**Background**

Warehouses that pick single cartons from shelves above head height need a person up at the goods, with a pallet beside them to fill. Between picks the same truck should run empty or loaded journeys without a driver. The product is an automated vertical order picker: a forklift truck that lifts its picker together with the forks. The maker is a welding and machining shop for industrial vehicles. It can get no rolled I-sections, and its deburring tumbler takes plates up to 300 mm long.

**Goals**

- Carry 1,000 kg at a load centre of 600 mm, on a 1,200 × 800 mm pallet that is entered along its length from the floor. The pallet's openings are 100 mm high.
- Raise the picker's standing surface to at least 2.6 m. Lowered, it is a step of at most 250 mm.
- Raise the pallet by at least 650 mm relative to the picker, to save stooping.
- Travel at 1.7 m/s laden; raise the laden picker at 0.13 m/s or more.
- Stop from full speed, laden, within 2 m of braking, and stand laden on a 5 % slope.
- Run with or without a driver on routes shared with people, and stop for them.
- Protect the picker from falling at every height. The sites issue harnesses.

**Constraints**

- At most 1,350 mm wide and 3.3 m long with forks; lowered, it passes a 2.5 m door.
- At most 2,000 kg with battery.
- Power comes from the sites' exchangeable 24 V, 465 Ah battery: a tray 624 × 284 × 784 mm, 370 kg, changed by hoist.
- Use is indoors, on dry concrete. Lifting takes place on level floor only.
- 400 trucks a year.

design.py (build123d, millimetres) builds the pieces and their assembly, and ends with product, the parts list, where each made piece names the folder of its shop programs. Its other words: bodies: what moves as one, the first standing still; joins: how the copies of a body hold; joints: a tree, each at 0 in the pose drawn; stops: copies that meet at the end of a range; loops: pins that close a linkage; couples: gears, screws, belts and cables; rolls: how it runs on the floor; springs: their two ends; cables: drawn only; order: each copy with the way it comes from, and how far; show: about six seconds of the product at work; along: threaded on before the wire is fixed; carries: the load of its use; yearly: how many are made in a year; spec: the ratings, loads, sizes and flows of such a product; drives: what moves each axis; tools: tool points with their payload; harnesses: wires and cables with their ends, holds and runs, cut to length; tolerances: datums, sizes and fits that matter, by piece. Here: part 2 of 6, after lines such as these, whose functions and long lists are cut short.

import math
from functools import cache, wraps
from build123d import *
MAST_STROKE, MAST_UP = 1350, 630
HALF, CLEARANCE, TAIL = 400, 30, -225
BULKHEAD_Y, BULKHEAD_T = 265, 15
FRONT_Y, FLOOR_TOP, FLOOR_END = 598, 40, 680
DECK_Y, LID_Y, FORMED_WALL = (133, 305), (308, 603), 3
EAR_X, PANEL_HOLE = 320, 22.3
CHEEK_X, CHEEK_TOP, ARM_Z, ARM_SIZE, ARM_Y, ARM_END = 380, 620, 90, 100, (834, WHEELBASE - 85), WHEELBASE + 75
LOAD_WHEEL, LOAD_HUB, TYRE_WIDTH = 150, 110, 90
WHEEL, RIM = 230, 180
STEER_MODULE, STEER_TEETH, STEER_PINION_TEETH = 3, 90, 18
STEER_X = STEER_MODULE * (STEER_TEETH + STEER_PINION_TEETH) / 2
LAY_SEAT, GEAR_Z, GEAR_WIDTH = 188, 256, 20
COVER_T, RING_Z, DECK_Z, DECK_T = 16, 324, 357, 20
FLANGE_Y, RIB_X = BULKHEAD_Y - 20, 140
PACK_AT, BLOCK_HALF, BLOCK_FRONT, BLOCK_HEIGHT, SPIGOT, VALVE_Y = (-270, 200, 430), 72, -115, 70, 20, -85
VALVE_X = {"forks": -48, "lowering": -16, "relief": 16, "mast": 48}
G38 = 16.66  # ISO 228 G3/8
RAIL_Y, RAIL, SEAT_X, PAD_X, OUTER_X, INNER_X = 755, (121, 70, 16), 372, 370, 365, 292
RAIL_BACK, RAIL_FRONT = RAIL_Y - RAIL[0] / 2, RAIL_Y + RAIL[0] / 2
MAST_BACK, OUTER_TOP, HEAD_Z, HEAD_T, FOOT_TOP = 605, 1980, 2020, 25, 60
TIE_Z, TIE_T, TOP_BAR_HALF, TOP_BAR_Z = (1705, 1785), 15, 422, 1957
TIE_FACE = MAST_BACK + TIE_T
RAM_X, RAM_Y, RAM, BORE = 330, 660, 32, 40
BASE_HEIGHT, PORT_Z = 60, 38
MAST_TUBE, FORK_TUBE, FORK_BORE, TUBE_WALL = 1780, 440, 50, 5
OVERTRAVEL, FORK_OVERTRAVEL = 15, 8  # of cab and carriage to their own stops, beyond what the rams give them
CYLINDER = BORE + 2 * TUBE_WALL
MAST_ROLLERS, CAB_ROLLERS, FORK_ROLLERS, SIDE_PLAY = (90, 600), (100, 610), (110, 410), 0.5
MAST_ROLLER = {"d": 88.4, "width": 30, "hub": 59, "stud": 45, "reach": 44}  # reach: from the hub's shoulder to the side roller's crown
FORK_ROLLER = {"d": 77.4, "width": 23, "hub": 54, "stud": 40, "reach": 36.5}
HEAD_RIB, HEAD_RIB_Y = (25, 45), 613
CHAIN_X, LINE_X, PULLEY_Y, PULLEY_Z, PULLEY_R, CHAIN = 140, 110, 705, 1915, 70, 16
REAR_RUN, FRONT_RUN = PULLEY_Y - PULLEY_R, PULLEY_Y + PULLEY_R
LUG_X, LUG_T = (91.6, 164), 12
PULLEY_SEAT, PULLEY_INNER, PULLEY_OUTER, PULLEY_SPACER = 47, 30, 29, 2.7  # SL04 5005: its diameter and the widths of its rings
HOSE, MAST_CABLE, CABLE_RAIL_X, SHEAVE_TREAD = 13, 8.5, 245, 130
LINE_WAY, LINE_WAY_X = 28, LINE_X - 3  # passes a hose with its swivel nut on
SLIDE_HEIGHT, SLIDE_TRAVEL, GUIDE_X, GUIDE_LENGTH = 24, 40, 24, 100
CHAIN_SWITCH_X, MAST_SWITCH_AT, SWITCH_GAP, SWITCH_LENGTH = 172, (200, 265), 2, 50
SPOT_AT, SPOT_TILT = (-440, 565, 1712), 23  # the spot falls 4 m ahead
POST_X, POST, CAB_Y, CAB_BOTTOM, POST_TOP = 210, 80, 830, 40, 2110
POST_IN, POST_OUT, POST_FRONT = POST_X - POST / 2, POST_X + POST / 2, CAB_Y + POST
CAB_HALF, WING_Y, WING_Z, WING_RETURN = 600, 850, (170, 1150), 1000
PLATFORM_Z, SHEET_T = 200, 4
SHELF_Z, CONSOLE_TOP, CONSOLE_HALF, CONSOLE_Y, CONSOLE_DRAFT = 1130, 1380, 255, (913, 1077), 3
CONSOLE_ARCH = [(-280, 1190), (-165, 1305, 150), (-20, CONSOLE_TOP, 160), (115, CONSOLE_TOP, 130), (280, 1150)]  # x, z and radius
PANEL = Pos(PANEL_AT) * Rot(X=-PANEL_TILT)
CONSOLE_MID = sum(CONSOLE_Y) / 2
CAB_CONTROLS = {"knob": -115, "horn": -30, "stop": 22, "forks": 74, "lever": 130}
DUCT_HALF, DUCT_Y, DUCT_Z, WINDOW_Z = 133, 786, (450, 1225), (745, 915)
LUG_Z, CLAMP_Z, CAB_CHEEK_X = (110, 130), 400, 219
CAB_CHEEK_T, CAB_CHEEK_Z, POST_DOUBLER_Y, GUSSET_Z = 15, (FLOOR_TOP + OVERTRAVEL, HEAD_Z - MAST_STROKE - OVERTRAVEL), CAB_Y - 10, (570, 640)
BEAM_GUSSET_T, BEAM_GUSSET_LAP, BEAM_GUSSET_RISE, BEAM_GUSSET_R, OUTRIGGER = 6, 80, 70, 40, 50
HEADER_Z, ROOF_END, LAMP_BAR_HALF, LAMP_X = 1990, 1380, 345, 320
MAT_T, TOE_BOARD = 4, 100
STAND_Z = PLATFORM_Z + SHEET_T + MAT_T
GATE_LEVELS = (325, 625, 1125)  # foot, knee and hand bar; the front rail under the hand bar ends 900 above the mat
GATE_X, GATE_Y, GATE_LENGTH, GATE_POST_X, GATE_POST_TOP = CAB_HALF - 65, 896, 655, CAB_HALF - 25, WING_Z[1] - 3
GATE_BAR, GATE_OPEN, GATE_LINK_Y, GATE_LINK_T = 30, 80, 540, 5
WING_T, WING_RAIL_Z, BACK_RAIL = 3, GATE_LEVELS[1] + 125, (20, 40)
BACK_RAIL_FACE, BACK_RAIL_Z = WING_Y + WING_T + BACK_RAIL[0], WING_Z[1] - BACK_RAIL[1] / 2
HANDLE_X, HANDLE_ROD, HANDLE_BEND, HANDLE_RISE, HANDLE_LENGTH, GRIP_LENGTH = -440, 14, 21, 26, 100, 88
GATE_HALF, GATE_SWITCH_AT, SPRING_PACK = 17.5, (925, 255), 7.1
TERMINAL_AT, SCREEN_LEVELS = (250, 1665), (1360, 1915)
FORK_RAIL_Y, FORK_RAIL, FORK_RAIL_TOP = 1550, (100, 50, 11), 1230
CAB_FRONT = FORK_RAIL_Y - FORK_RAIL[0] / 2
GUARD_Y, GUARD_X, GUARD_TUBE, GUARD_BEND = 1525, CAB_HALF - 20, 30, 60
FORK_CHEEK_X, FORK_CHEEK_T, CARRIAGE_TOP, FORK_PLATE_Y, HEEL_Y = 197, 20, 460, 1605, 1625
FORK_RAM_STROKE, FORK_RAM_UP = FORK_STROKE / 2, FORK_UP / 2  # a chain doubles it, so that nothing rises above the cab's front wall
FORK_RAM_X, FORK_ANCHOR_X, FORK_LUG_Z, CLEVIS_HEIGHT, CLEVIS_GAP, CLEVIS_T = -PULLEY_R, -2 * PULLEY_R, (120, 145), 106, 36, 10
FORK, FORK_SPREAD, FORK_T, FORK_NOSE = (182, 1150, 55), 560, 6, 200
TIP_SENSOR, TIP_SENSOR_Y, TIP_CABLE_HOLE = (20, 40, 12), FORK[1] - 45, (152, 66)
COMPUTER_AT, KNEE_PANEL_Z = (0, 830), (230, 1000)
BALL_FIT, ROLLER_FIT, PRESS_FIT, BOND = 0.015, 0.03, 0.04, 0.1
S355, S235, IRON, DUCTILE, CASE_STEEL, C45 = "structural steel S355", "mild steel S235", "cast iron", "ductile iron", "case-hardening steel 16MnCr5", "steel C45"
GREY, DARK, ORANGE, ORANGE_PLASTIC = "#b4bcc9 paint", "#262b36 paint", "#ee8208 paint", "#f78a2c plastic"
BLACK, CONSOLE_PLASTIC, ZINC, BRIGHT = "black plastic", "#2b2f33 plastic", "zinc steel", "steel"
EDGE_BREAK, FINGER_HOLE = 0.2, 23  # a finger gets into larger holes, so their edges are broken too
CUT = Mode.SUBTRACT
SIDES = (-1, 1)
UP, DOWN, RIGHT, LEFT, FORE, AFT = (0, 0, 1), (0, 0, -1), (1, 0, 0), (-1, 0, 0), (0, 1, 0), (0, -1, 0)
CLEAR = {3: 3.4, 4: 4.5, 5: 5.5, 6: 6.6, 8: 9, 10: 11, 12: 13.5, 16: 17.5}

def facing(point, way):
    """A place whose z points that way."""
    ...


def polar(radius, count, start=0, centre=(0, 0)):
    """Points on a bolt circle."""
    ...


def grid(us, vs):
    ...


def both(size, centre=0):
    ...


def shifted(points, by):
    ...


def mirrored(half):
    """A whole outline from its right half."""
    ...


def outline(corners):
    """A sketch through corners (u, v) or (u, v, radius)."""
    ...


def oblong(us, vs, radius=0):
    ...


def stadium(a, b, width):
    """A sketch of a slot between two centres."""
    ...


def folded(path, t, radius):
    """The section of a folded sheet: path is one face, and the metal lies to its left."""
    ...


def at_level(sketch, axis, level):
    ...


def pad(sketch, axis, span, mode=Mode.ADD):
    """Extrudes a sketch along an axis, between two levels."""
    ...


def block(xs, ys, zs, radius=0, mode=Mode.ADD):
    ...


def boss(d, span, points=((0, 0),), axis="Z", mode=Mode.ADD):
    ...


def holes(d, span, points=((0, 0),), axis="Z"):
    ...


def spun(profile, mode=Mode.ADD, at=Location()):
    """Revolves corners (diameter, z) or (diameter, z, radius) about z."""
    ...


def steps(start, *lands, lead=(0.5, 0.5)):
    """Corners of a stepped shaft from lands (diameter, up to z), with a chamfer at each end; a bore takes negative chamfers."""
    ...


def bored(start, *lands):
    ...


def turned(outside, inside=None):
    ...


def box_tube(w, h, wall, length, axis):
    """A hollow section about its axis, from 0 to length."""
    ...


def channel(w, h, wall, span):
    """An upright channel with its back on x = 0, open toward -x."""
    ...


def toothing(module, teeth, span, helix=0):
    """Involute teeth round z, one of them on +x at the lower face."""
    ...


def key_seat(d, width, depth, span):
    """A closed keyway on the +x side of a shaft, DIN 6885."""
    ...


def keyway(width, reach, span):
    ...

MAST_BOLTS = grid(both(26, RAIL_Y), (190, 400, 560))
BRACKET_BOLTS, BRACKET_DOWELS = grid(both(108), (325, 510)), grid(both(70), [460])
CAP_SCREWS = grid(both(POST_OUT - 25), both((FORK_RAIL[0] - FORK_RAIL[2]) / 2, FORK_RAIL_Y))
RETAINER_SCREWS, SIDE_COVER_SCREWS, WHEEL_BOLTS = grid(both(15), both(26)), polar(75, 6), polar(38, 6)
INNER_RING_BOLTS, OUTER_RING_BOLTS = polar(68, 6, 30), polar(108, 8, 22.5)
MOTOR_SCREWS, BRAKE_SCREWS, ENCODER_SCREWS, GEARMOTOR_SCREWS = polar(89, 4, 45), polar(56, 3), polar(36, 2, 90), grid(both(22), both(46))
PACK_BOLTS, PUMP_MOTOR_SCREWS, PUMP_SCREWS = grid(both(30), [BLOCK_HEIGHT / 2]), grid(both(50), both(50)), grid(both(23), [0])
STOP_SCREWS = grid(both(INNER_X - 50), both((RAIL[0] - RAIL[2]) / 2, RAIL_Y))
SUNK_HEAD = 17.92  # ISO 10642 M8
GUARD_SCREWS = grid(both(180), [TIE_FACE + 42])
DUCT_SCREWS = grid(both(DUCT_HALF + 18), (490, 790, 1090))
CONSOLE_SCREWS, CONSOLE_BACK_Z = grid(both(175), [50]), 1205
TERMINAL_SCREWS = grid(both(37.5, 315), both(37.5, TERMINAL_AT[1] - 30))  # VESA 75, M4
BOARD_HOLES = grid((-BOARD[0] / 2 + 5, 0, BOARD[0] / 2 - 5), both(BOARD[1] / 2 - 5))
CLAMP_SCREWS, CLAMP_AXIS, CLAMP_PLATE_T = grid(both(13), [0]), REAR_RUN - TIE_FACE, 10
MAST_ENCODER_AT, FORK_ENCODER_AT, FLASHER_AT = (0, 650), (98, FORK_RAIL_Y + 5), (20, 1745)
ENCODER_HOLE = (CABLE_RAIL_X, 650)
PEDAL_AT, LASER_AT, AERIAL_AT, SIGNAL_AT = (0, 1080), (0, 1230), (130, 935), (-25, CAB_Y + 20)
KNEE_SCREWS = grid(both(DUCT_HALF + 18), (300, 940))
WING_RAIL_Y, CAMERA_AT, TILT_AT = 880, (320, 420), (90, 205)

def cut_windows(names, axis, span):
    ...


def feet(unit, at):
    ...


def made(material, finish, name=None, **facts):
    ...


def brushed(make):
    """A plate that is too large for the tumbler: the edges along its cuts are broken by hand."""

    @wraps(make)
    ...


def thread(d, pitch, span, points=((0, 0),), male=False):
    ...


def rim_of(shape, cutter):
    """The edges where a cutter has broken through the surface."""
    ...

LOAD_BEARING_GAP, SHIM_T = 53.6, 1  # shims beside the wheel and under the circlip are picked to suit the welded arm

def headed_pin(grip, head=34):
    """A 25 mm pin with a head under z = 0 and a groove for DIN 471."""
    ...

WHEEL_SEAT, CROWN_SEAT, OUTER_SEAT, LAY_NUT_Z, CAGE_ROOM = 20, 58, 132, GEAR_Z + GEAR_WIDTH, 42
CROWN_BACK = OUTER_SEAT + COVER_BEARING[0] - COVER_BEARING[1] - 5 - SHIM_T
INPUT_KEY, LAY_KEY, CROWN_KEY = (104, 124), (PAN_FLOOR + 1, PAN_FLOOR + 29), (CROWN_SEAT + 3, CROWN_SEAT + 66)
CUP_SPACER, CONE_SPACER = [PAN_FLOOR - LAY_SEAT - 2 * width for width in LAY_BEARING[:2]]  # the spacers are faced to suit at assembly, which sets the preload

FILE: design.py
@made(S355, BRIGHT)
def make_cone_spacer():
    with BuildPart() as part:
        turned(steps(0, (27, CONE_SPACER), lead=(0.3, 0.3)), steps(0, (20.2, CONE_SPACER), lead=(-0.3, -0.3)))
    return part.part


@made(S355, BRIGHT)
def make_cup_spacer():
    with BuildPart() as part:
        turned(steps(0, (46.8, CUP_SPACER), lead=(0.3, 0.3)), steps(0, (39, CUP_SPACER), lead=(-0.3, -0.3)))
    return part.part


@made(S235, BRIGHT)
def make_bearing_retainer():
    with BuildPart() as part:
        boss(73, (0, 3))
        holes(CAGE_ROOM, (0, 3))
        holes(CLEAR[5], (0, 3), RETAINER_SCREWS)
    return part.part


WHEEL_THREAD = (25, 1.5, OUTER_SEAT + 16, OUTER_SEAT + 28)  # diameter, pitch, from, to
WHEEL_SHAFT_END = -36
WHEEL_LANDS = [(39.95, -26), (100, -12), (44, 2), (35 + PRESS_FIT, WHEEL_SEAT + 2), (34, CROWN_SEAT - SHIM_T), (30, CROWN_BACK - 1), (25.01, WHEEL_THREAD[2] - 3), (22.5, WHEEL_THREAD[2]), WHEEL_THREAD[::3]]


@made("alloy steel 42CrMo4", BRIGHT)
def make_wheel_shaft():  # the seal's land is induction-hardened and plunge-ground, DIN 3760
    with BuildPart() as part:
        turned(steps(WHEEL_SHAFT_END, *WHEEL_LANDS, lead=(1, 1)))
        holes(10, (-26, -12), WHEEL_BOLTS)
        key_seat(30, 8, 4, CROWN_KEY)
    return part.part


@made(IRON, DARK)
def make_drive_rim():
    half = TYRE_WIDTH / 2
    with BuildPart() as part:
        turned(steps(-half, (RIM, half), lead=(1, 1)), [(160, -half), (160, -38, 3), (40, -38), (40, -26.5), (41, -26), (160, -26, 5), (160, half)])
        holes(CLEAR[10], (-38, -26), WHEEL_BOLTS)
    return part.part


@made(C45, BRIGHT)
def make_steering_gear():
    with BuildPart() as part:
        toothing(STEER_MODULE, STEER_TEETH, (0, GEAR_WIDTH))
        holes(100, (0, GEAR_WIDTH))
        holes(CLEAR[10], (0, GEAR_WIDTH), INNER_RING_BOLTS)
    return part.part


PINION_RECESS, PINION_LENGTH = 7, 47


@made("alloy steel 42CrMo4", BRIGHT)
def make_steering_pinion():  # an end washer in its recess clamps it against the shaft's shoulder
    with BuildPart() as part:
        toothing(STEER_MODULE, STEER_PINION_TEETH, (0, 22))
        boss(44, (22, PINION_LENGTH))
        holes(20, (0, PINION_LENGTH))
        holes(29, (0, PINION_RECESS))
        keyway(6, 12.8, (0, PINION_LENGTH))
    return part.part


@made(S355, DARK)
def make_bracket_deck():
    with BuildPart() as part:
        pad(outline([(-155, FLANGE_Y), (-155, -130, 90), (130, -130, 60), (220, -70, 30), (220, 70, 30), (155, 130, 30), (155, FLANGE_Y)]), "Z", (0, DECK_T))
        holes(110, (0, DECK_T))
        holes(CLEAR[10], (0, DECK_T), OUTER_RING_BOLTS)
        holes(8, (0, DECK_T), MOTOR_SCREWS + shifted(GEARMOTOR_SCREWS, (STEER_X, 0)))
        holes(62, (0, DECK_T), [(STEER_X, 0), (0, STEER_X)])
        holes(5, (0, DECK_T), feet("angle", (0, STEER_X)) + feet("tilt", TILT_AT))
    return part.part


@made(S355, DARK)
@brushed
def make_bracket_flange():
    with BuildPart() as part:
        pad(oblong(both(160), (295, 545), 15), "Y", (0, BULKHEAD_Y - FLANGE_Y))
        holes(16, (0, BULKHEAD_Y - FLANGE_Y), BRACKET_BOLTS, "Y")
        holes(12, (0, BULKHEAD_Y - FLANGE_Y), BRACKET_DOWELS, "Y")
    return part.part


@made(S355, DARK)
def make_bracket_rib():
    with BuildPart() as part:
        pad(outline([(0, 0), (0, 155), (-15, 155), (-60, 55, 120), (-185, 12), (-185, 0)]), "X", both(6))
    return part.part


# ================================================================ hydraulics
TANK_GROOVE, TANK_SEAL_GROOVE, OUTLET_SEAL, PILOT_BORE = (97, -15, -11), (96.8, -7.7, -5), (13, 1.5), 25
GALLERY, GALLERY_Z, RETURN_Z, FORK_RELIEF_Z, OUTLET_Y, RETURN_Y = 10.5, 40, 12, 20, -22, -38


@made("aluminium 6061-T6", "aluminium")
def make_valve_block():
    top, front = BLOCK_HEIGHT, BLOCK_FRONT
    seats = grid(VALVE_X.values(), [VALVE_Y])
    lifts, drains = seats[::3], seats[1:3]
    with BuildPart() as part:
        block(both(BLOCK_HALF), (front, BULKHEAD_Y - PACK_AT[1]), (0, top))
        turned(steps(-SPIGOT, (100, TANK_GROOVE[1]), TANK_GROOVE[::2], (100, TANK_SEAL_GROOVE[1]), TANK_SEAL_GROOVE[::2], (100, 0), lead=(1, 0)))
        holes(PILOT_BORE, (-SPIGOT, top))  # one reamed bore centres both motor and pump
        holes(8, (top - 16, top), PUMP_MOTOR_SCREWS)
        holes(8, (-SPIGOT, 16 - SPIGOT), PUMP_SCREWS)
        holes(10, (45, 65), PACK_BOLTS, "Y")
        # pump outlet, check valve and gallery
        holes(7, (-SPIGOT, GALLERY_Z + 4), [(0, OUTLET_Y)])
        holes(OUTLET_SEAL[0], (-SPIGOT, OUTLET_SEAL[1] - SPIGOT), [(0, OUTLET_Y)])  # squeezes a 2 mm cord by a quarter
        holes(9, (front, OUTLET_Y + 4), [(0, GALLERY_Z)], "Y")
        holes(14, (front, front + 12), [(0, GALLERY_Z)], "Y")
        holes(GALLERY, (VALVE_X["forks"], BLOCK_HALF), [(VALVE_Y, GALLERY_Z)], "X")
        holes(12, (BLOCK_HALF - 10, BLOCK_HALF), [(VALVE_Y, GALLERY_Z)], "X")
        # cartridge seats; two lead to the lifts, two back to the tank
        holes(18, (top - 14, top), seats)
        holes(13, (26, top), seats)
        holes(7, (0, top), lifts)
        holes(G38, (0, 13), lifts)
        holes(7, (RETURN_Z - 4, top), drains)
        holes(7, (front, RETURN_Y), [(x, RETURN_Z) for x, _ in drains], "Y")
        holes(9, (-SPIGOT, FORK_RELIEF_Z + 4), [(x, RETURN_Y) for x, _ in drains])
        holes(10, (-SPIGOT, 10 - SPIGOT), [(x, RETURN_Y) for x, _ in drains])
        # the fork lift's own relief, from its port to the nearer return
        holes(7, (front, RETURN_Y), [(VALVE_X["forks"], FORK_RELIEF_Z)], "Y")
        for d, depth in ((18, 14), (13, 44), (7, BLOCK_HALF + VALVE_X["lowering"])):
            holes(d, (-BLOCK_HALF, depth - BLOCK_HALF), [(RETURN_Y, FORK_RELIEF_Z)], "X")
    return part.part


def base_profile(bore):
    return steps(0, (bore + 2 * TUBE_WALL, BASE_HEIGHT), (bore - 0.4, BASE_HEIGHT + 8), lead=(1, 1))


def port_face(bore):
    return bore / 2 + 1


def cylinder_base(bore):
    face = port_face(bore)
    turned(base_profile(bore))
    block((face, bore), both(20), both(16, PORT_Z), mode=CUT)
    holes(G38, (face - 13, face), [(0, PORT_Z)], "X")
    holes(7, (0, face), [(0, PORT_Z)], "X")
    holes(9, (PORT_Z - 5, BASE_HEIGHT + 8))
    holes(10, (0, 18))


@made(S355, DARK)
def make_cylinder_base():
    with BuildPart() as part:
        cylinder_base(BORE)
    return part.part


@made(S355, DARK)
def make_fork_cylinder_base():
    with BuildPart() as part:
        cylinder_base(FORK_BORE)
    return part.part


BLEED_DROP = 40  # the bleed valve sits just under the lowered piston, where the seal never passes


def cylinder_tube(bore, length, stroke):
    turned(steps(0, (bore + 2 * TUBE_WALL, length), lead=(0, 0)), steps(0, (bore, length), lead=(0, -1)))
    holes(8, (0, bore), [(0, length - stroke - BLEED_DROP)], "X")


@made(S355, DARK)
def make_mast_cylinder_tube():
    with BuildPart() as part:
        cylinder_tube(BORE, MAST_TUBE, MAST_STROKE)
    return part.part


@made(S355, DARK)
def make_fork_cylinder_tube():
    with BuildPart() as part:
        cylinder_tube(FORK_BORE, FORK_TUBE, FORK_RAM_STROKE)
    return part.part


HEAD_SPAN, GLAND_SPAN, GLAND_TOP, HEAD_WALL = (19, 40), (20, 36), 54, 9
RAM_THREAD, PISTON_SPAN, VENT_Z, SEAL_GROOVE = (20, 2.5), (5, 26), 14.5, (-24, -17.7)


def gland_thread(bore):
    return (bore + 5, 1.5)


def cylinder_head(bore):
    d, pitch = gland_thread(bore)
    throat = steps(-10, (bore + 2 * TUBE_WALL + 0.2, 0), (bore + 0.2, 2), lead=(-0.5, 0))
    mouth = steps(8, (d - pitch, 10), (d + 1, HEAD_SPAN[0]), (d, HEAD_SPAN[1]), lead=(0, -0.5))
    turned(steps(-10, (bore + 2 * HEAD_WALL, HEAD_SPAN[1])), throat + mouth)  # the 15 degree cone between them closes the piston seal, past the vent
    holes(5, (-bore, 0), [(0, VENT_Z)], "X")


@made(S355, DARK, threads=thread(*gland_thread(BORE), HEAD_SPAN[::-1]))
def make_cylinder_head():
    with BuildPart() as part:
        cylinder_head(BORE)
    return part.part


@made(S355, DARK, threads=thread(*gland_thread(FORK_BORE), HEAD_SPAN[::-1]))
def make_fork_cylinder_head():
    with BuildPart() as part:
        cylinder_head(FORK_BORE)
    return part.part


def cylinder_gland(bore):
    d = gland_thread(bore)[0]
    outside = steps(0, (bore - 2, GLAND_SPAN[0]), (d, GLAND_SPAN[1]), (d - 2.5, HEAD_SPAN[1]), (bore + 2 * HEAD_WALL, GLAND_TOP), lead=(0.5, 1))
    turned(outside, bored(0, (RAM + 0.1, 49), (RAM + 8, GLAND_TOP)))  # wiper seat to ISO 6195
    holes(5, (47, GLAND_TOP), polar((bore + HEAD_WALL) / 2, 2))


@made(DUCTILE, BRIGHT, threads=thread(*gland_thread(BORE), GLAND_SPAN, male=True))
def make_cylinder_gland():
    with BuildPart() as part:
        cylinder_gland(BORE)
    return part.part


@made(DUCTILE, BRIGHT, threads=thread(*gland_thread(FORK_BORE), GLAND_SPAN, male=True))
def make_fork_cylinder_gland():
    with BuildPart() as part:
        cylinder_gland(FORK_BORE)
    return part.part


def piston(bore):
    turned(steps(-34, (bore - 0.25, SEAL_GROOVE[0]), (bore - 8, SEAL_GROOVE[1]), (bore - 0.25, 0), (16.4, PISTON_SPAN[0]), (RAM_THREAD[0], PISTON_SPAN[1]), lead=(1, 1.5)))  # groove to ISO 5597
    holes(5, (-34, -28), polar(10, 2))


@made(DUCTILE, BRIGHT, threads=thread(*RAM_THREAD, PISTON_SPAN[::-1], male=True))
def make_piston():
    with BuildPart() as part:
        piston(BORE)
    return part.part


@made(DUCTILE, BRIGHT, threads=thread(*RAM_THREAD, PISTON_SPAN[::-1], male=True))
def make_fork_piston():
    with BuildPart() as part:
        piston(FORK_BORE)
    return part.part


MAST_PISTON_Z = FOOT_TOP + BASE_HEIGHT + MAST_TUBE - MAST_STROKE
FORK_PISTON_Z = FOOT_TOP + BASE_HEIGHT + FORK_TUBE - FORK_RAM_STROKE
CLEVIS_Z = FOOT_TOP + BASE_HEIGHT + FORK_TUBE + GLAND_TOP


def ram(length):
    boss(RAM, (0, length))
    holes(RAM_THREAD[0], (0, PISTON_SPAN[1] + 4))
    holes(12, (length - 25, length))


@made("hardened shaft steel", "chrome", threads=thread(*RAM_THREAD, (0, PISTON_SPAN[1] + 4)))
def make_mast_ram():
    with BuildPart() as part:
        ram(HEAD_Z - MAST_PISTON_Z)
    return part.part


@made("hardened shaft steel", "chrome", threads=thread(*RAM_THREAD, (0, PISTON_SPAN[1] + 4)))
def make_fork_ram():
    with BuildPart() as part:
        ram(CLEVIS_Z - FORK_PISTON_Z)
    return part.part


# ================================================================ outer mast
@made(S355, DARK)
def make_outer_rail():
    with BuildPart() as part:
        channel(*RAIL, (FLOOR_TOP, OUTER_TOP))
        holes(16, (-RAIL[2], 0), shifted(MAST_BOLTS, (-RAIL_Y, 0)), "X")
    return part.part


@made(S355, DARK)
@brushed
def make_mast_pad():
    t = both((PAD_X - OUTER_X) / 2)
    with BuildPart() as part:
        pad(outline([(MAST_BACK, FLOOR_TOP), (RAIL_FRONT - 8, FLOOR_TOP), (RAIL_FRONT - 8, 595, 10), (RAIL_BACK + 8, 595, 10), (RAIL_BACK + 8, 200, 30), (MAST_BACK, 80)]), "X", t)
        holes(CLEAR[16], t, MAST_BOLTS, "X")
    return part.part


@made(S355, DARK)
@brushed
def make_mast_foot():
    notch = OUTER_X - RAIL[1] + 2
    with BuildPart() as part:
        pad(outline(mirrored([(OUTER_X, MAST_BACK), (OUTER_X, RAIL_BACK), (notch, RAIL_BACK), (notch, RAIL_BACK - 20, 5)])), "Z", (FLOOR_TOP, FOOT_TOP))
        holes(CLEAR[10], (FLOOR_TOP, FOOT_TOP), grid(both(RAM_X), [RAM_Y]))
    return part.part


@made(S355, DARK)
def make_tie_cheek():
    with BuildPart() as part:
        pad(outline([(MAST_BACK, 0), (RAIL_FRONT - 15, 0, 20), (RAIL_FRONT - 15, TIE_Z[1] - TIE_Z[0], 20), (MAST_BACK, TIE_Z[1] - TIE_Z[0])]), "X", both(6))
    return part.part


@made(S355, DARK)
@brushed
def make_crosstie():
    with BuildPart() as part:
        pad(oblong(both(OUTER_X), TIE_Z), "Y", (0, TIE_T))
        for x in both(LINE_X):
            holes(6, (TIE_Z[1] - 13, TIE_Z[1]), grid(both(GUIDE_X, x), [TIE_T / 2]))
        holes(5, (0, TIE_T), feet("spot", SPOT_AT[::2]) + feet("flasher", FLASHER_AT), "Y")
    return part.part


@made(S355, DARK)
@brushed
def make_anchor_plate():
    notch = OUTER_X - RAIL[1] - 1
    with BuildPart() as part:
        pad(outline(mirrored([(OUTER_X, TIE_FACE), (OUTER_X, RAIL_BACK), (notch, RAIL_BACK), (notch - 10, RAIL_BACK - 18, 5)])), "Z", (0, TIE_T))
        for s in SIDES:  # steadies the cylinders
            pad(stadium((s * RAM_X, RAM_Y), (s * HALF, RAM_Y), CYLINDER + 1), "Z", (0, TIE_T), CUT)
        for x in both(LINE_WAY_X):
            pad(stadium((x, MAST_BACK), (x, REAR_RUN + 2), LINE_WAY), "Z", (0, TIE_T), CUT)
        holes(CLEAR[16], (0, TIE_T), grid(both(CHAIN_X), [REAR_RUN]) + [ENCODER_HOLE])
        holes(12, (0, TIE_T), grid(both(CHAIN_SWITCH_X), [REAR_RUN]))
        holes(5, (0, TIE_T), feet("draw wire", MAST_ENCODER_AT) + GUARD_SCREWS)
    return part.part


@made(S235, "#16203a paint")
@brushed
def make_anchor_guard():
    with BuildPart() as part:
        pad(folded([(TIE_FACE + 58, -88), (TIE_FACE + 58, 0), (TIE_FACE + 34, 0)], 2, 3), "X", both(200))
        holes(CLEAR[5], (-2, 0), GUARD_SCREWS)
    return part.part


SPOT_BOSS = 58


@made(S235, DARK)
def make_spot_bracket():
    x, y, z = SPOT_AT
    with BuildPart() as part:
        pad(folded([(x + 128, MAST_BACK), (x + SPOT_BOSS, MAST_BACK), (x + SPOT_BOSS, y - 16)], 4, 4), "Z", (z - 15, z + 42))
        holes(CLEAR[5], (MAST_BACK - 4, MAST_BACK), feet("spot", (x, z)), "Y")
        holes(CLEAR[8], both(4, x + SPOT_BOSS), [(y, z)], "X")
    return part.part


@made(S235, DARK)
def make_top_bar():
    with BuildPart() as part:
        box_tube(25, 25, 2.5, 2 * TOP_BAR_HALF, "X")
    return part.part


@made(S235, DARK)
def make_cable_rail():
    with BuildPart() as part:
        box_tube(20, TIE_T, 2, TIE_Z[0] - FOOT_TOP, "Z")
    return part.part


INNER_TIE_Y = RAIL_BACK - 10
SWITCH_POST_Y = INNER_TIE_Y - 30


@made(S235, DARK)
def make_switch_post():
    x, z = MAST_SWITCH_AT
    with BuildPart() as part:
        pad(outline([(x - 25, FOOT_TOP), (x + 25, FOOT_TOP), (x + 16, z + 18, 8), (x - 16, z + 18, 8)]), "Y", (0, 8))
        holes(12, (0, 8), [MAST_SWITCH_AT], "Y")
    return part.part


@made(S235, "blackened steel")
def make_tensioner_slide():  # carries a line's clamp, and rises as the chains lengthen
    with BuildPart() as part:
        block(both(GUIDE_X + 9), both(TIE_T / 2), (0, SLIDE_HEIGHT))
        holes(8.4, (0, SLIDE_HEIGHT), grid(both(GUIDE_X), [0]))
        holes(5, both(TIE_T / 2), shifted(CLAMP_SCREWS, (0, SLIDE_HEIGHT / 2)), "Y")
    return part.part


TENSIONER_SPRING = {"wire": 1.2, "outer": 11.6, "active_coils": 22, "free_length": 94, "fitted_length": GUIDE_LENGTH - SLIDE_HEIGHT}  # a pair pulls with 30 to 100 N


@made("spring steel", "blackened steel")
def make_tensioner_spring():
    span = (0, TENSIONER_SPRING["fitted_length"])
    with BuildPart() as part:
        boss(TENSIONER_SPRING["outer"], span)
        holes(TENSIONER_SPRING["outer"] - 2 * TENSIONER_SPRING["wire"], span)
    return part.part


ANCHOR_FLOAT, ANCHOR_SPRINGS, FLAG_T = 8, 4.8, 3


@made(S235, ZINC)
def make_chain_flag():  # drops away from its switch when the chain goes slack
    with BuildPart() as part:
        pad(stadium((0, 0), (CHAIN_SWITCH_X - CHAIN_X, 0), 26), "Z", (0, FLAG_T))
        holes(16.5, (0, FLAG_T))
    return part.part


CHAIN_PITCH, LINK_X, LINK_SLOT = 15.875, 5, 5.2  # ISO 4347 LH1044, BL544
ANCHOR_SLOT, ANCHOR_EYE, NUT_M16, TAKE_UP = (16, 31), 24, 14.8, 30
ANCHOR_THREAD, ADJUSTER_THREAD = (-65, -4), (-100, -4)  # M16


def anchor_profile(span):
    return steps(span[0], (16, span[1]), (13, 0), (24, ANCHOR_SLOT[1]), lead=(1.5, 1))


def anchor_stud(span):
    """Three fingers hold the chain's pin in fourfold shear."""
    turned(anchor_profile(span))
    for x in both(LINK_X):
        block(both(LINK_SLOT / 2, x), both(15), ANCHOR_SLOT, mode=CUT)
    holes(6, both(12), [(0, ANCHOR_EYE)], "X")


@made("alloy steel 42CrMo4", "blackened steel", threads=thread(16, 2, ANCHOR_THREAD[::-1], male=True))
def make_chain_anchor():
    with BuildPart() as part:
        anchor_stud(ANCHOR_THREAD)
    return part.part


@made("alloy steel 42CrMo4", "blackened steel", threads=thread(16, 2, ADJUSTER_THREAD[::-1], male=True))
def make_chain_adjuster():
    with BuildPart() as part:
        anchor_stud(ADJUSTER_THREAD)
    return part.part


# ================================================================ inner mast
@made(S355, DARK)
def make_inner_rail():
    with BuildPart() as part:
        channel(*RAIL, (FLOOR_TOP, HEAD_Z))
        holes(14, (-6, 0), grid([0], MAST_ROLLERS), "X")  # for the jig's pins that place the stubs; blind, as the cab's side rollers run on the other face
        holes(8, (FLOOR_TOP, FLOOR_TOP + 18), shifted(STOP_SCREWS[2:], (-INNER_X, -RAIL_Y)))
    return part.part


@made(S355, DARK)
@brushed
def make_inner_foot():  # the cab's lower stop; it comes off to let the cab into the rails
    with BuildPart() as part:
        block(both(INNER_X), both(RAIL[0] / 2 + 3, RAIL_Y), (CLEARANCE, FLOOR_TOP), 3)
        with Locations(*[facing((*at, CLEARANCE), DOWN) for at in STOP_SCREWS]):
            CounterSinkHole(CLEAR[8] / 2, SUNK_HEAD / 2, counter_sink_angle=90)
    return part.part


@made(S355, DARK)
@brushed
def make_inner_tie():
    with BuildPart() as part:
        pad(oblong(both(INNER_X - 14), (130, 280), 8), "Y", (INNER_TIE_Y, RAIL_BACK))
    return part.part


@made(S355, DARK)
@brushed
def make_head_plate():
    with BuildPart() as part:
        pad(outline(mirrored([(CHEEK_X, HEAD_RIB_Y - 6, 20), (CHEEK_X, RAIL_FRONT + 2, 15), (POST_IN + 20, RAIL_FRONT + 2, 8), (POST_IN, DUCT_Y - 8, 15)])), "Z", (0, HEAD_T))
        holes(CLEAR[12], (0, HEAD_T), grid(both(RAM_X), [RAM_Y]))
        spun([(0, 0), (4, 0), (4, 10), (0, 11)], CUT, Pos(MAST_ENCODER_AT))  # M4 for the end of the draw wire
    return part.part


@made(S355, DARK)
@brushed
def make_head_rib():
    end = OUTER_X - 10
    with BuildPart() as part:
        pad(outline(mirrored([(end, 0), (end, -15), (INNER_X - 20, -HEAD_RIB[1], 60)])), "Y", (0, HEAD_RIB[0]))
    return part.part


@made(S355, DARK)
def make_pulley_lug():
    with BuildPart() as part:
        pad(outline(mirrored([(28, -30, 22), (55, HEAD_Z - PULLEY_Z)])), "X", both(LUG_T / 2))
        holes(25, both(LUG_T / 2), axis="X")
    return part.part


@made(C45, "blackened steel")
def make_chain_pulley():
    tread = 2 * PULLEY_R - CHAIN
    with BuildPart() as part:
        turned(steps(-16, (tread + 16, -12), (tread, 12), (tread + 16, 16)), bored(-16, (42, -PULLEY_OUTER / 2), (PULLEY_SEAT - ROLLER_FIT, 16)))  # P7 seat for SL04 5005
    return part.part


@made(S355, BRIGHT)
def make_pulley_spacer():
    with BuildPart() as part:
        turned(steps(0, (33, PULLEY_SPACER), lead=(0.3, 0.3)), steps(0, (25.2, PULLEY_SPACER), lead=(-0.3, -0.3)))
    return part.part


@made("acetal (POM)", BLACK)
def make_line_sheave():
    flange, half = SHEAVE_TREAD + 18, HOSE / 2 + 1
    with BuildPart() as part:
        turned(steps(-12, (flange, -half), (SHEAVE_TREAD, half), (flange, 12)), bored(-12, (25.2, 12)))
    return part.part


@made(C45, BRIGHT)
def make_pulley_pin():
    with BuildPart() as part:
        headed_pin(LUG_X[1] - LUG_X[0] + LUG_T)
    return part.part


MAST_COLLAR = OUTER_X - RAIL[2] - INNER_X - MAST_ROLLER["reach"] - SIDE_PLAY
FORK_COLLAR = POST_OUT - FORK_RAIL[2] - FORK_CHEEK_X - FORK_ROLLER["reach"] - SIDE_PLAY
STUD_LENGTH = 10


@made(S355, BRIGHT)
def make_roller_stub():  # a socket for the roller's weld-in stud
    floor = MAST_COLLAR - STUD_LENGTH - 0.2
    with BuildPart() as part:
        turned(steps(0, (74, MAST_COLLAR)), bored(0, (14, floor), (MAST_ROLLER["stud"] + 0.1, MAST_COLLAR)))
    return part.part


@made(S355, BRIGHT)
def make_short_stub():  # the roller's stud passes through it into the cheek
    with BuildPart() as part:
        turned(steps(0, (64, FORK_COLLAR)), bored(0, (FORK_ROLLER["stud"] + 0.1, FORK_COLLAR)))
    return part.part


# ================================================================ cab
POST_HOLES, POST_HOLE_SIZES, BEAM_HOLE, CAMERA_HOLE = (1050, 1965), (32, 25), (1400, 165), (336, 1480)


@made(S355, ORANGE)
def make_cab_post():
    with BuildPart() as part:
        box_tube(POST, POST, 5, POST_TOP - CAB_BOTTOM, "Z")
        chamfer(part.faces().filter_by(Axis.Z).edges(), EDGE_BREAK)
        for d, z in zip(POST_HOLE_SIZES, POST_HOLES):  # cable ways
            holes(d, both(POST), [(0, z - CAB_BOTTOM)], "X")
        holes(5, (POST / 2 - 5, POST / 2), [(0, z - CAB_BOTTOM) for _, z in TERMINAL_BOLTS], "X")
        holes(5, (POST / 2 - 5, POST / 2), [(0, z - CAB_BOTTOM) for z in SCREEN_LEVELS], "Y")
        holes(5, (-POST / 2, 5 - POST / 2), [(0, CONSOLE_BACK_Z - CAB_BOTTOM)], "Y")
    return part.part

@made(S355, ORANGE)
@brushed
def make_post_doubler():  # welded along the post's corners, it leads the cheek's pull into the side walls
    half, top = POST / 2 - 4, CAB_CHEEK_Z[1] + 90
    with BuildPart() as part:
        pad(outline(mirrored([(half, CAB_BOTTOM), (half, top, 30)])), "Y", (POST_DOUBLER_Y, CAB_Y))
    return part.part


@made(S355, ORANGE)
@brushed
def make_cab_cheek():
    (foot, top), through = CAB_CHEEK_Z, both(CAB_CHEEK_T / 2)
    with BuildPart() as part:
        pad(outline([(POST_DOUBLER_Y, foot), (POST_DOUBLER_Y, top), (RAIL_Y - 46, top, 20), (RAIL_Y - 46, foot, 20)]), "X", through)
        holes(14, through, grid([RAIL_Y], CAB_ROLLERS), "X")
    return part.part


@made(S355, ORANGE)
def make_cheek_gusset():  # a pair backs each upper roller, and turns its overhang into torsion of the post
    face, toe = CAB_CHEEK_X - CAB_CHEEK_T, POST_IN + 7
    with BuildPart() as part:
        pad(outline([(face, POST_DOUBLER_Y), (toe, POST_DOUBLER_Y), (toe, RAIL_Y, 30), (face - 8, RAIL_Y - 30), (face, RAIL_Y - 30)]), "Z", both(CAB_CHEEK_T / 2))
    return part.part


@made(S355, ORANGE)
@brushed
def make_chain_lug():
    with BuildPart() as part:
        block(both(CAB_CHEEK_X - CAB_CHEEK_T), (FRONT_RUN - 30, POST_DOUBLER_Y), LUG_Z)
        block(both(POST_IN), (POST_DOUBLER_Y, CAB_Y), LUG_Z)
        holes(CLEAR[16], LUG_Z, grid(both(CHAIN_X), [FRONT_RUN]))
        holes(LINE_WAY, LUG_Z, [(-LINE_WAY_X, FRONT_RUN)])
    return part.part


@made(S235, ORANGE)
@brushed
def make_centre_wall():
    through, edge = (0, SHEET_T), POST_IN + 0.8  # reaches the posts' round corners
    with BuildPart() as part:
        pad(outline(mirrored([(edge, CAB_BOTTOM), (edge, SHELF_Z), (DUCT_HALF, SHELF_Z, 3), (DUCT_HALF, DUCT_Z[1], 3)])), "Y", through)
        cut_windows(["Loom", "Hose", "Mast cable"], "Y", through)
        holes(4, through, DUCT_SCREWS + KNEE_SCREWS + feet("computer", COMPUTER_AT), "Y")
    return part.part


@made(S235, ORANGE)
@brushed
def make_duct_cover():
    with BuildPart() as part:
        pad(folded(mirrored([(DUCT_HALF + 30, CAB_Y), (DUCT_HALF - 2, CAB_Y), (DUCT_HALF - 2, DUCT_Y + 2)]), 2, 2), "Z", DUCT_Z)
        for s in SIDES:
            block((s * (DUCT_HALF - 3), s * POST_X), (CAB_Y - 6, CAB_Y), (SHELF_Z, DUCT_Z[1]), mode=CUT)
        pad(oblong(both(40, 10), WINDOW_Z, 8), "Y", (DUCT_Y, DUCT_Y + 2), CUT)
        holes(5.5, (CAB_Y - 2, CAB_Y), DUCT_SCREWS + KNEE_SCREWS, "Y")
    return part.part


SCREEN_SCREWS = grid(both(POST_X), SCREEN_LEVELS)


@made("PC", "clear")
def make_mast_screen():  # keeps the driver's hands from the mast between the posts
    with BuildPart() as part:
        pad(oblong(both(POST_X + 25), (SCREEN_LEVELS[0] - 35, SCREEN_LEVELS[1] + 35), 10), "Y", (0, SHEET_T))
        pad(console_arch(-4), "Y", (0, SHEET_T), CUT)
        holes(8, (0, SHEET_T), SCREEN_SCREWS, "Y")
    return part.part


@made(S355, ORANGE)
def make_lanyard_eye():  # takes the hook of the picker's harness, EN 795
    face, z = CAB_Y + 44, (HEADER_Z + POST_TOP) / 2
    with BuildPart() as part:
        pad(outline([(face, z - 52), (face + 56, z - 20, 20), (face + 56, z + 20, 20), (face, z + 52)]), "X", both(4))
        holes(25, both(4), [(face + 30, z)], "X")
    return part.part


@made(S235, DARK)
@brushed
def make_knee_panel():
    face = CAB_Y + SHEET_T
    with BuildPart() as part:
        pad(folded(mirrored([(DUCT_HALF + 30, face + 2), (DUCT_HALF, face + 2), (DUCT_HALF, face + 44)]), 2, 2), "Z", KNEE_PANEL_Z)
        holes(5.5, (face, face + 2), DUCT_SCREWS + KNEE_SCREWS, "Y")
    return part.part


@made(S235, ORANGE)
def make_clamp_bar():
    with BuildPart() as part:
        box_tube(40, 40, 5, 2 * DUCT_HALF, "X")
        for x in both(LINE_X, DUCT_HALF):
            holes(5, (-20, -15), shifted(CLAMP_SCREWS, (x, 0)), "Y")
    return part.part


@made(S355, ORANGE)
def make_floor_beam():
    with BuildPart() as part:
        box_tube(POST, PLATFORM_Z - CAB_BOTTOM, 5, CAB_FRONT - 10 - POST_FRONT, "Y")
        holes(25, both(POST), [(BEAM_HOLE[0] - POST_FRONT, BEAM_HOLE[1] - (CAB_BOTTOM + PLATFORM_Z) / 2)], "X")
    return part.part


@made(S355, ORANGE)
def make_beam_gusset():  # a pair laps the sides of floor beam and post, and leads the beam's moment past the post's thin face
    back, nose, foot, top = WING_RAIL_Y - OUTRIGGER / 2, POST_FRONT + BEAM_GUSSET_LAP, CAB_BOTTOM + 15, PLATFORM_Z + BEAM_GUSSET_RISE
    knee = [(nose, PLATFORM_Z, 8), (POST_FRONT, PLATFORM_Z, BEAM_GUSSET_R), (POST_FRONT, top, 8)]
    with BuildPart() as part:
        pad(outline([(back, foot, 8), (nose, foot, 30), *knee, (back, top, 8)]), "X", both(BEAM_GUSSET_T / 2))
    return part.part


@made(S355, ORANGE)
@brushed
def make_end_plate():
    with BuildPart() as part:
        pad(oblong(both(POST_OUT), (CAB_BOTTOM, PLATFORM_Z), 3), "Y", (-10, 0))
        holes(44, (-10, 0), [(FORK_RAM_X, FOOT_TOP + PORT_Z)], "Y")
        pad(oblong((-5, 95), (72, 140), 25), "Y", (-10, 0), CUT)
    return part.part


@made(S235, ORANGE)
def make_outrigger():
    with BuildPart() as part:
        box_tube(OUTRIGGER, PLATFORM_Z - WING_Z[0], 4, CAB_HALF - 12 - POST_OUT - BEAM_GUSSET_T, "X")
    return part.part


@made(S235, ORANGE)
@brushed
def make_platform():
    edge, top = CAB_HALF - 3, PLATFORM_Z + SHEET_T
    with BuildPart() as part:
        pad(folded(mirrored([(edge, WING_Z[0]), (edge, top)]), SHEET_T, 4), "Y", (WING_RAIL_Y - 20, GUARD_Y + 25))
        block(both(POST_OUT + 1), (CAB_Y, POST_FRONT + 1), (PLATFORM_Z, top), mode=CUT)
        for x in both(POST_X):  # room for the gussets, and for the bead across the beam
            block(both(POST / 2 + BEAM_GUSSET_T + 5, x), (CAB_Y, POST_FRONT + BEAM_GUSSET_R), (PLATFORM_Z, top), 4, CUT)
        block(both(POST_OUT + 1), (CAB_FRONT - SHEET_T - 1, HEEL_Y), (PLATFORM_Z, top), mode=CUT)
        holes(4, (PLATFORM_Z, top), feet("pedal", PEDAL_AT))
        holes(25, (PLATFORM_Z, top), [CAMERA_HOLE])
    return part.part


@made("rubber NR", "black rubber")
def make_floor_mat():
    with BuildPart() as part:
        block(both(CAB_HALF - 20), (POST_FRONT + 40, CAB_FRONT - 40), (0, MAT_T), 15)
        block(both(122, PEDAL_AT[0]), (POST_FRONT, PEDAL_AT[1] + 66), (0, MAT_T), 8, CUT)
    return part.part


@made(S235, ORANGE)
@brushed
def make_wing_panel():
    with BuildPart() as part:
        pad(folded([(POST_OUT, WING_Y), (CAB_HALF, WING_Y), (CAB_HALF, WING_RETURN)], WING_T, 6), "Z", both((WING_Z[1] - WING_Z[0]) / 2))
        for z in both(POST_HOLES[0] - sum(WING_Z) / 2):  # lets the post's grommet in; two, as the left panel is turned over
            pad(oblong((POST_OUT - 10, POST_OUT + 30), both(12, z), 5), "Y", (WING_Y, WING_Y + WING_T), CUT)
    return part.part


@made(S235, ORANGE)
def make_gate_post():
    foot = PLATFORM_Z + SHEET_T
    with BuildPart() as part:
        box_tube(40, 80, 4, GATE_POST_TOP - foot, "Z")
        holes(4, both(20), shifted(feet("gate switch", GATE_SWITCH_AT), (-WING_RAIL_Y - 20, -foot)), "X")
        holes(16, both(20), [(GATE_Y - WING_RAIL_Y - 20, z - foot) for z in GATE_LEVELS], "X")
    return part.part


@made(S235, ORANGE)
def make_wing_rail():  # stops the open gate
    with BuildPart() as part:
        box_tube(40, 40, 4, GATE_POST_X - 20 - POST_OUT, "X")
    return part.part


@made(S235, ORANGE)
def make_back_rail():  # backs the wing's top edge
    with BuildPart() as part:
        box_tube(*BACK_RAIL, 3, GATE_POST_X - 20 - POST_OUT, "X")
    return part.part


HANDLE_KNEE = Vector(HANDLE_X, BACK_RAIL_FACE + HANDLE_ROD / 2, WING_Z[1] + 10)
HANDLE_WAY = Vector(RIGHT).rotate(Axis.Y, -HANDLE_RISE)
HANDLE_PATH = [tuple(HANDLE_KNEE + leg) for leg in (Vector(DOWN) * 48, Vector(), HANDLE_WAY * HANDLE_LENGTH)]


@made(S355, DARK)
def make_grab_handle():
    with BuildPart() as part:
        with BuildLine():
            FilletPolyline(*HANDLE_PATH, radius=HANDLE_BEND)
        with BuildSketch(Plane(HANDLE_PATH[0])):
            Circle(HANDLE_ROD / 2)
        sweep()
    return part.part


@made(S235, ORANGE)
def make_header():
    with BuildPart() as part:
        box_tube(40, POST_TOP - HEADER_Z, 3, 2 * POST_IN, "X")
    return part.part


@made(S355, ORANGE)
def make_roof_arm():
    with BuildPart() as part:
        box_tube(POST, 30, 3, ROOF_END - POST_FRONT, "Y")
    return part.part


@made(S235, ORANGE)
def make_roof_edge():
    with BuildPart() as part:
        block(both(POST_OUT), (0, 5), (-30, 0))
    return part.part


@made(S235, ORANGE)
@brushed
def make_roof_plate():
    with BuildPart() as part:
        block(both(POST_OUT), (CAB_Y + 40, ROOF_END + 5), (0, SHEET_T), 3)
        for y in (1000, 1040, 1080, 1120, 1335):  # sight slots
            pad(stadium((-145, y), (145, y), 14), "Z", (0, SHEET_T), CUT)
        cut_windows(["Roof"], "Z", (0, SHEET_T))
        holes(4, (0, SHEET_T), feet("laser", LASER_AT))
        holes(PANEL_HOLE, (0, SHEET_T), [AERIAL_AT])
    return part.part


@made(S235, ORANGE)
def make_lamp_bar():
    with BuildPart() as part:
        box_tube(40, 25, 4, 2 * LAMP_BAR_HALF, "X")
        holes(CLEAR[8], both(13), grid(both(LAMP_X, LAMP_BAR_HALF), [0]))
        holes(4, (8.5, 13), feet("signal", (LAMP_BAR_HALF + SIGNAL_AT[0], 0)))
    return part.part


@made(S235, ORANGE)
@brushed
def make_console_shelf():
    with BuildPart() as part:
        corners = [(POST_IN, CAB_Y + SHEET_T), (POST_IN, POST_FRONT), (CONSOLE_HALF + 3, POST_FRONT), (CONSOLE_HALF + 3, CONSOLE_Y[1] + 3, 45)]
        pad(outline(mirrored(corners)), "Z", (-SHEET_T, 0))
        cut_windows(["Shelf"], "Z", (-SHEET_T, 0))
        holes(4, (-SHEET_T, 0), shifted(BOARD_HOLES, (0, CONSOLE_MID)))
    return part.part


@made(S235, ORANGE)
def make_console_post():  # its bent head lies under the controls' face
    screw = CONSOLE_SCREWS[0][1]
    tip, knee = [tuple((PANEL * Pos(0, screw + run, -FORMED_WALL)).position)[1:] for run in (-14, 22)]
    with BuildPart() as part:
        pad(folded([(knee[0], SHELF_Z), knee, tip], 6, 8), "X", both(11))
        with Locations(PANEL * Pos(0, screw, -FORMED_WALL)):
            Hole(3, 6)
    return part.part


def console_arch(inset=0):
    """The console's outline, seen along the truck."""
    foot = [(x, SHELF_Z - 60) for x, _ in (CONSOLE_ARCH[-1], CONSOLE_ARCH[0])]
    arch = outline([*CONSOLE_ARCH, *foot])
    return Face(arch.wire().offset_2d(-inset)) if inset else arch


def console_body(inset=0, below=0):
    """An arched hood whose neck passes between the posts, run on behind them; inset gives the face inside its wall."""
    side = inset / math.cos(math.radians(CONSOLE_DRAFT)) - below * math.tan(math.radians(CONSOLE_DRAFT))
    neck, half, back, front = POST_IN - 3 - side, CONSOLE_HALF - side, CONSOLE_Y[0] + side, CONSOLE_Y[1] - side
    plan = outline(mirrored([(neck, CAB_Y - 45 + side, 30 - side), (neck, back, 10 + side), (half, back, 24 - side), (half, front, 45 - side)]))
    with BuildPart(mode=Mode.PRIVATE) as vault:
        pad(console_arch(inset), "Y", (CAB_Y - 60, CONSOLE_Y[1] + 150))
        split(bisect_by=Plane(PANEL).offset(-inset), keep=Keep.BOTTOM)
        face = vault.faces().filter_by(Plane(PANEL))[0]
        fillet([edge for edge in face.edges() if edge.center().Z > SHELF_Z + 20], 24 - inset)
    with BuildPart(mode=Mode.PRIVATE) as body:
        extrude(at_level(plan, "Z", SHELF_Z - below), CONSOLE_TOP + 10 - SHELF_Z, dir=UP, taper=CONSOLE_DRAFT)
        add(vault.part, mode=Mode.INTERSECT)
        fillet(rim_of(body.part, vault.part), 12 - inset)
    return body.part


@made("ABS", CONSOLE_PLASTIC)
def make_console():
    with BuildPart() as part:
        add(console_body())
        add(console_body(FORMED_WALL, 5), mode=CUT)
        block(both(HALF), (MAST_BACK, CAB_Y + 1), (SHELF_Z, POST_TOP), mode=CUT)
        for d, points in ((8, CONSOLE_SCREWS), (PANEL_HOLE, grid(CAB_CONTROLS.values(), [0]))):  # IEC 60947-5-1, 22 mm
            with Locations(PANEL), Locations(*points):
                Hole(d / 2, 2 * FORMED_WALL)
    return part.part


CONSOLE_BACK_SCREWS = grid(both(POST_X), [CONSOLE_BACK_Z])


@made("ABS", CONSOLE_PLASTIC)
def make_console_back():  # shuts the console, and the gaps beside it, toward the chains
    edge, through = POST_OUT - 15, (CAB_Y - FORMED_WALL, CAB_Y)
    with BuildPart() as part:
        pad(console_arch(), "Y", through)
        lower = [(-edge, CONSOLE_BACK_Z - 15, 8), (-POST_IN, CONSOLE_BACK_Z - 15, 20), (-POST_IN, SHELF_Z + 2, 5), (edge, SHELF_Z + 2, 15)]
        pad(outline([*lower, (edge, POST_TOP), (-edge, POST_TOP)]), "Y", through, Mode.INTERSECT)
        holes(8, through, CONSOLE_BACK_SCREWS, "Y")
    return part.part


TERMINAL_BOLTS = grid([CAB_Y + POST / 2], (1580, 1720, 1860))
TERMINAL_Y = POST_FRONT + 20


@made(S235, "#1c1d20 paint")
@brushed
def make_terminal_bracket():
    with BuildPart() as part:
        pad(folded([(400, TERMINAL_Y), (POST_OUT, TERMINAL_Y), (POST_OUT, CAB_Y + 30)], SHEET_T, 4), "Z", (1545, 1900))
        pad(outline([(410, 1500), (368, 1720, 120), (295, 1790, 20), (295, 1910), (410, 1910)]), "Y", (POST_FRONT, TERMINAL_Y), CUT)
        holes(5, (POST_FRONT, TERMINAL_Y), TERMINAL_SCREWS, "Y")
        holes(CLEAR[5], (POST_OUT, POST_OUT + SHEET_T), TERMINAL_BOLTS, "X")
    return part.part


def bent_tube(d, wall, corners, radius):
    with BuildLine(mode=Mode.PRIVATE) as path:
        FilletPolyline(*corners, radius=radius)
    with BuildSketch(Plane(corners[0], z_dir=Vector(corners[1]) - Vector(corners[0])), mode=Mode.PRIVATE) as ring:
        Circle(d / 2)
        Circle(d / 2 - wall, mode=CUT)
    sweep(ring.sketch, path.wire())


GUARD_Z, KNEE_Z = GATE_LEVELS[2] - (GATE_BAR + GUARD_TUBE) / 2 - 2, GATE_LEVELS[1] - GATE_BAR / 2 - 20  # the shut gate lies on the knee rail
FRONT_RAIL_PATH = [(GUARD_X, 0, PLATFORM_Z + SHEET_T), (GUARD_X, 0, GUARD_Z), (POST_OUT, 0, GUARD_Z)]


@made(S355, GREY)
def make_front_rail():
    with BuildPart() as part:
        bent_tube(GUARD_TUBE, 3, FRONT_RAIL_PATH, GUARD_BEND)
    return part.part


@made(S235, GREY)
def make_knee_rail():
    with BuildPart() as part:
        box_tube(20, 40, 2, GUARD_X - GUARD_TUBE / 2 - POST_OUT, "X")
    return part.part


@made(S235, ORANGE)
@brushed
def make_toe_board():
    top = STAND_Z + TOE_BOARD
    with BuildPart() as part:
        pad(outline([(POST_OUT, STAND_Z - MAT_T), (GUARD_X + 8, STAND_Z - MAT_T), (GUARD_X + 8, top, 8), (POST_OUT, top)]), "Y", both(SHEET_T / 2))
    return part.part


@made(S235, GREY)
def make_gate_bar():
    half = GATE_BAR / 2
    with BuildPart() as part:
        box_tube(GATE_BAR, GATE_BAR, 2, GATE_LENGTH, "Y")
        holes(22, both(half), [(half, 0)], "X")
        holes(10.2, both(half), [(half + GATE_LINK_Y, 0)], "X")
    return part.part


@made(S235, GREY)
@brushed
def make_gate_link():  # makes the three bars fold up together
    pins = grid([0], GATE_LEVELS)
    with BuildPart() as part:
        pad(stadium(pins[0], pins[-1], 26), "X", both(GATE_LINK_T / 2))
        holes(10.4, both(GATE_LINK_T / 2), pins, "X")
    return part.part


@made(S235, GREY)
@brushed
def make_kick_plate():
    with BuildPart() as part:
        pad(oblong((GATE_SWITCH_AT[0] + 20 + FLAG_T - GATE_Y, GUARD_Y - 20 - GATE_Y), (STAND_Z + 10 - GATE_LEVELS[0], -GATE_BAR / 2), 3), "X", both(1))
    return part.part


@made(S235, GREY)
def make_gate_flag():  # the gate switch's target, face on and 4 away
    y, z = GATE_SWITCH_AT[0] + 20 - GATE_Y, GATE_SWITCH_AT[1] - GATE_LEVELS[0]
    with BuildPart() as part:
        pad(oblong(both(19), both(22, z), 3), "Y", (y, y + FLAG_T))
    return part.part


@made(S355, GREY)
def make_gate_hub():
    with BuildPart() as part:
        turned(steps(-16.5, (21.9, 16.5), lead=(0.3, 0.3)), steps(-16.5, (18, 16.5), lead=(-0.3, -0.3)))
    return part.part


GATE_THREAD = (12, 1.75, 2 * GATE_HALF + 2, 2 * GATE_HALF + 27)  # diameter, pitch, from, to
GATE_COLLAR = GATE_POST_X - 20 - GATE_X - GATE_HALF


@made(S355, BRIGHT)
def make_gate_pin():
    with BuildPart() as part:
        turned(steps(-GATE_COLLAR - 40, (15.9, -GATE_COLLAR), (26, 0), (15.95, 2 * GATE_HALF - 1), (9.4, GATE_THREAD[2]), GATE_THREAD[::3], lead=(0.5, 1.2)))
    return part.part


@made(S355, GREY)
def make_gate_keeper():  # takes the push of a person who leans on the shut gate
    with BuildPart() as part:
        pad(outline(mirrored([(17, -20, 2), (17, 8), (22, 22, 2), (29, 22, 3), (29, -52, 8)])), "Y", (-8, 0))
    return part.part


# ================================================================ fork lift
@made(S355, ORANGE)
def make_fork_rail():
    with BuildPart() as part:
        channel(*FORK_RAIL, (FOOT_TOP, FORK_RAIL_TOP))
        holes(5, (FORK_RAIL_TOP - 10, FORK_RAIL_TOP), shifted(CAP_SCREWS[2:], (-POST_OUT, -FORK_RAIL_Y)))
    return part.part


@made(S235, ORANGE)
@brushed
def make_fork_lift_cap():  # the sill that the picker leans over; carriage and pulley stay 30 or more under it
    with BuildPart() as part:
        block(both(POST_OUT), (CAB_FRONT - SHEET_T, FORK_PLATE_Y), (0, SHEET_T), 5)
        holes(CLEAR[5], (0, SHEET_T), CAP_SCREWS)
    return part.part


@made(S355, ORANGE)
@brushed
def make_fork_lift_foot():
    with BuildPart() as part:
        block(both(POST_OUT), both(FORK_RAIL[0] / 2, FORK_RAIL_Y), (CAB_BOTTOM, FOOT_TOP))
        for x in both(FORK_CHEEK_X - FORK_CHEEK_T / 2):  # room for the toes of the carriage cheeks
            block(both(FORK_CHEEK_T / 2 + 3, x), (FORK_RAIL_Y, HEEL_Y), (CAB_BOTTOM, FOOT_TOP), 6, CUT)
        corners = part.edges().filter_by(Axis.Z).group_by(Axis.Y)
        fillet(corners[0] + corners[-1], 2)
        holes(CLEAR[10], (CAB_BOTTOM, FOOT_TOP), [(FORK_RAM_X, FORK_RAIL_Y)])
        holes(36, (CAB_BOTTOM, FOOT_TOP), [(FORK_ANCHOR_X, FORK_RAIL_Y)])  # a socket reaches the anchor's nuts
        holes(5, (CAB_BOTTOM, FOOT_TOP), feet("draw wire", FORK_ENCODER_AT))
    return part.part


@made(S235, ORANGE)
@brushed
def make_front_panel():
    with BuildPart() as part:
        tab = [(POST_OUT - 5, CAMERA_AT[1] - 60), (CAMERA_AT[0] + 30, CAMERA_AT[1] - 60, 8), (CAMERA_AT[0] + 30, CAMERA_AT[1] + 60, 8), (POST_OUT - 5, CAMERA_AT[1] + 60)]
        pad(outline([(5 - POST_OUT, PLATFORM_Z), (POST_OUT - 5, PLATFORM_Z), *tab, *mirrored([(POST_OUT - 5, FORK_RAIL_TOP - 1)])]), "Y", (-SHEET_T, 0))
        holes(4, (-SHEET_T, 0), feet("camera", CAMERA_AT), "Y")
    return part.part


@made(S355, DARK)
@brushed
def make_carriage_cheek():
    with BuildPart() as part:
        back, foot = FORK_RAIL_Y - 38, FOOT_TOP + FORK_OVERTRAVEL
        toe = [(FORK_RAIL_Y + 8, foot, 12), (FORK_PLATE_Y - 22, CLEARANCE, 10), (FORK_PLATE_Y, CLEARANCE)]  # backs the fork's sole
        pad(outline([*toe, (FORK_PLATE_Y, CARRIAGE_TOP), (back, CARRIAGE_TOP, 20), (back, foot, 10)]), "X", both(FORK_CHEEK_T / 2))
        holes(FORK_ROLLER["stud"] + 0.3, both(FORK_CHEEK_T / 2), grid([FORK_RAIL_Y], FORK_ROLLERS), "X")
    return part.part


@made(S355, DARK)
@brushed
def make_fork_plate():
    with BuildPart() as part:
        pad(outline(mirrored([(FORK_SPREAD / 2 + 8, CLEARANCE, 3), (FORK_SPREAD / 2 + 8, 130, 30), (230, CARRIAGE_TOP, 20)])), "Y", (FORK_PLATE_Y, HEEL_Y))
        pad(oblong(both(140), (150, 390), 40), "Y", (FORK_PLATE_Y, HEEL_Y), CUT)
        holes(12, (FORK_PLATE_Y, HEEL_Y), mirrored([TIP_CABLE_HOLE]), "Y")
    return part.part


@made(S355, DARK)
def make_carriage_lug():
    with BuildPart() as part:
        pad(outline([(-28, FORK_PLATE_Y), (-24, FORK_RAIL_Y - 28, 20), (24, FORK_RAIL_Y - 28, 20), (50, FORK_PLATE_Y)]), "Z", FORK_LUG_Z)
        holes(CLEAR[16], FORK_LUG_Z, [(0, FORK_RAIL_Y)])
    return part.part


WIRE_TAB_Z = CARRIAGE_TOP - 20


@made(S235, DARK)
def make_wire_tab():  # takes the draw wire's eye
    x, y = FORK_ENCODER_AT
    with BuildPart() as part:
        pad(outline([(x - 12, FORK_PLATE_Y), (x - 8, y - 8, 6), (x + 8, y - 8, 6), (x + 12, FORK_PLATE_Y)]), "Z", (WIRE_TAB_Z, WIRE_TAB_Z + SHEET_T))
        holes(CLEAR[4], (WIRE_TAB_Z, WIRE_TAB_Z + SHEET_T), [FORK_ENCODER_AT])
    return part.part
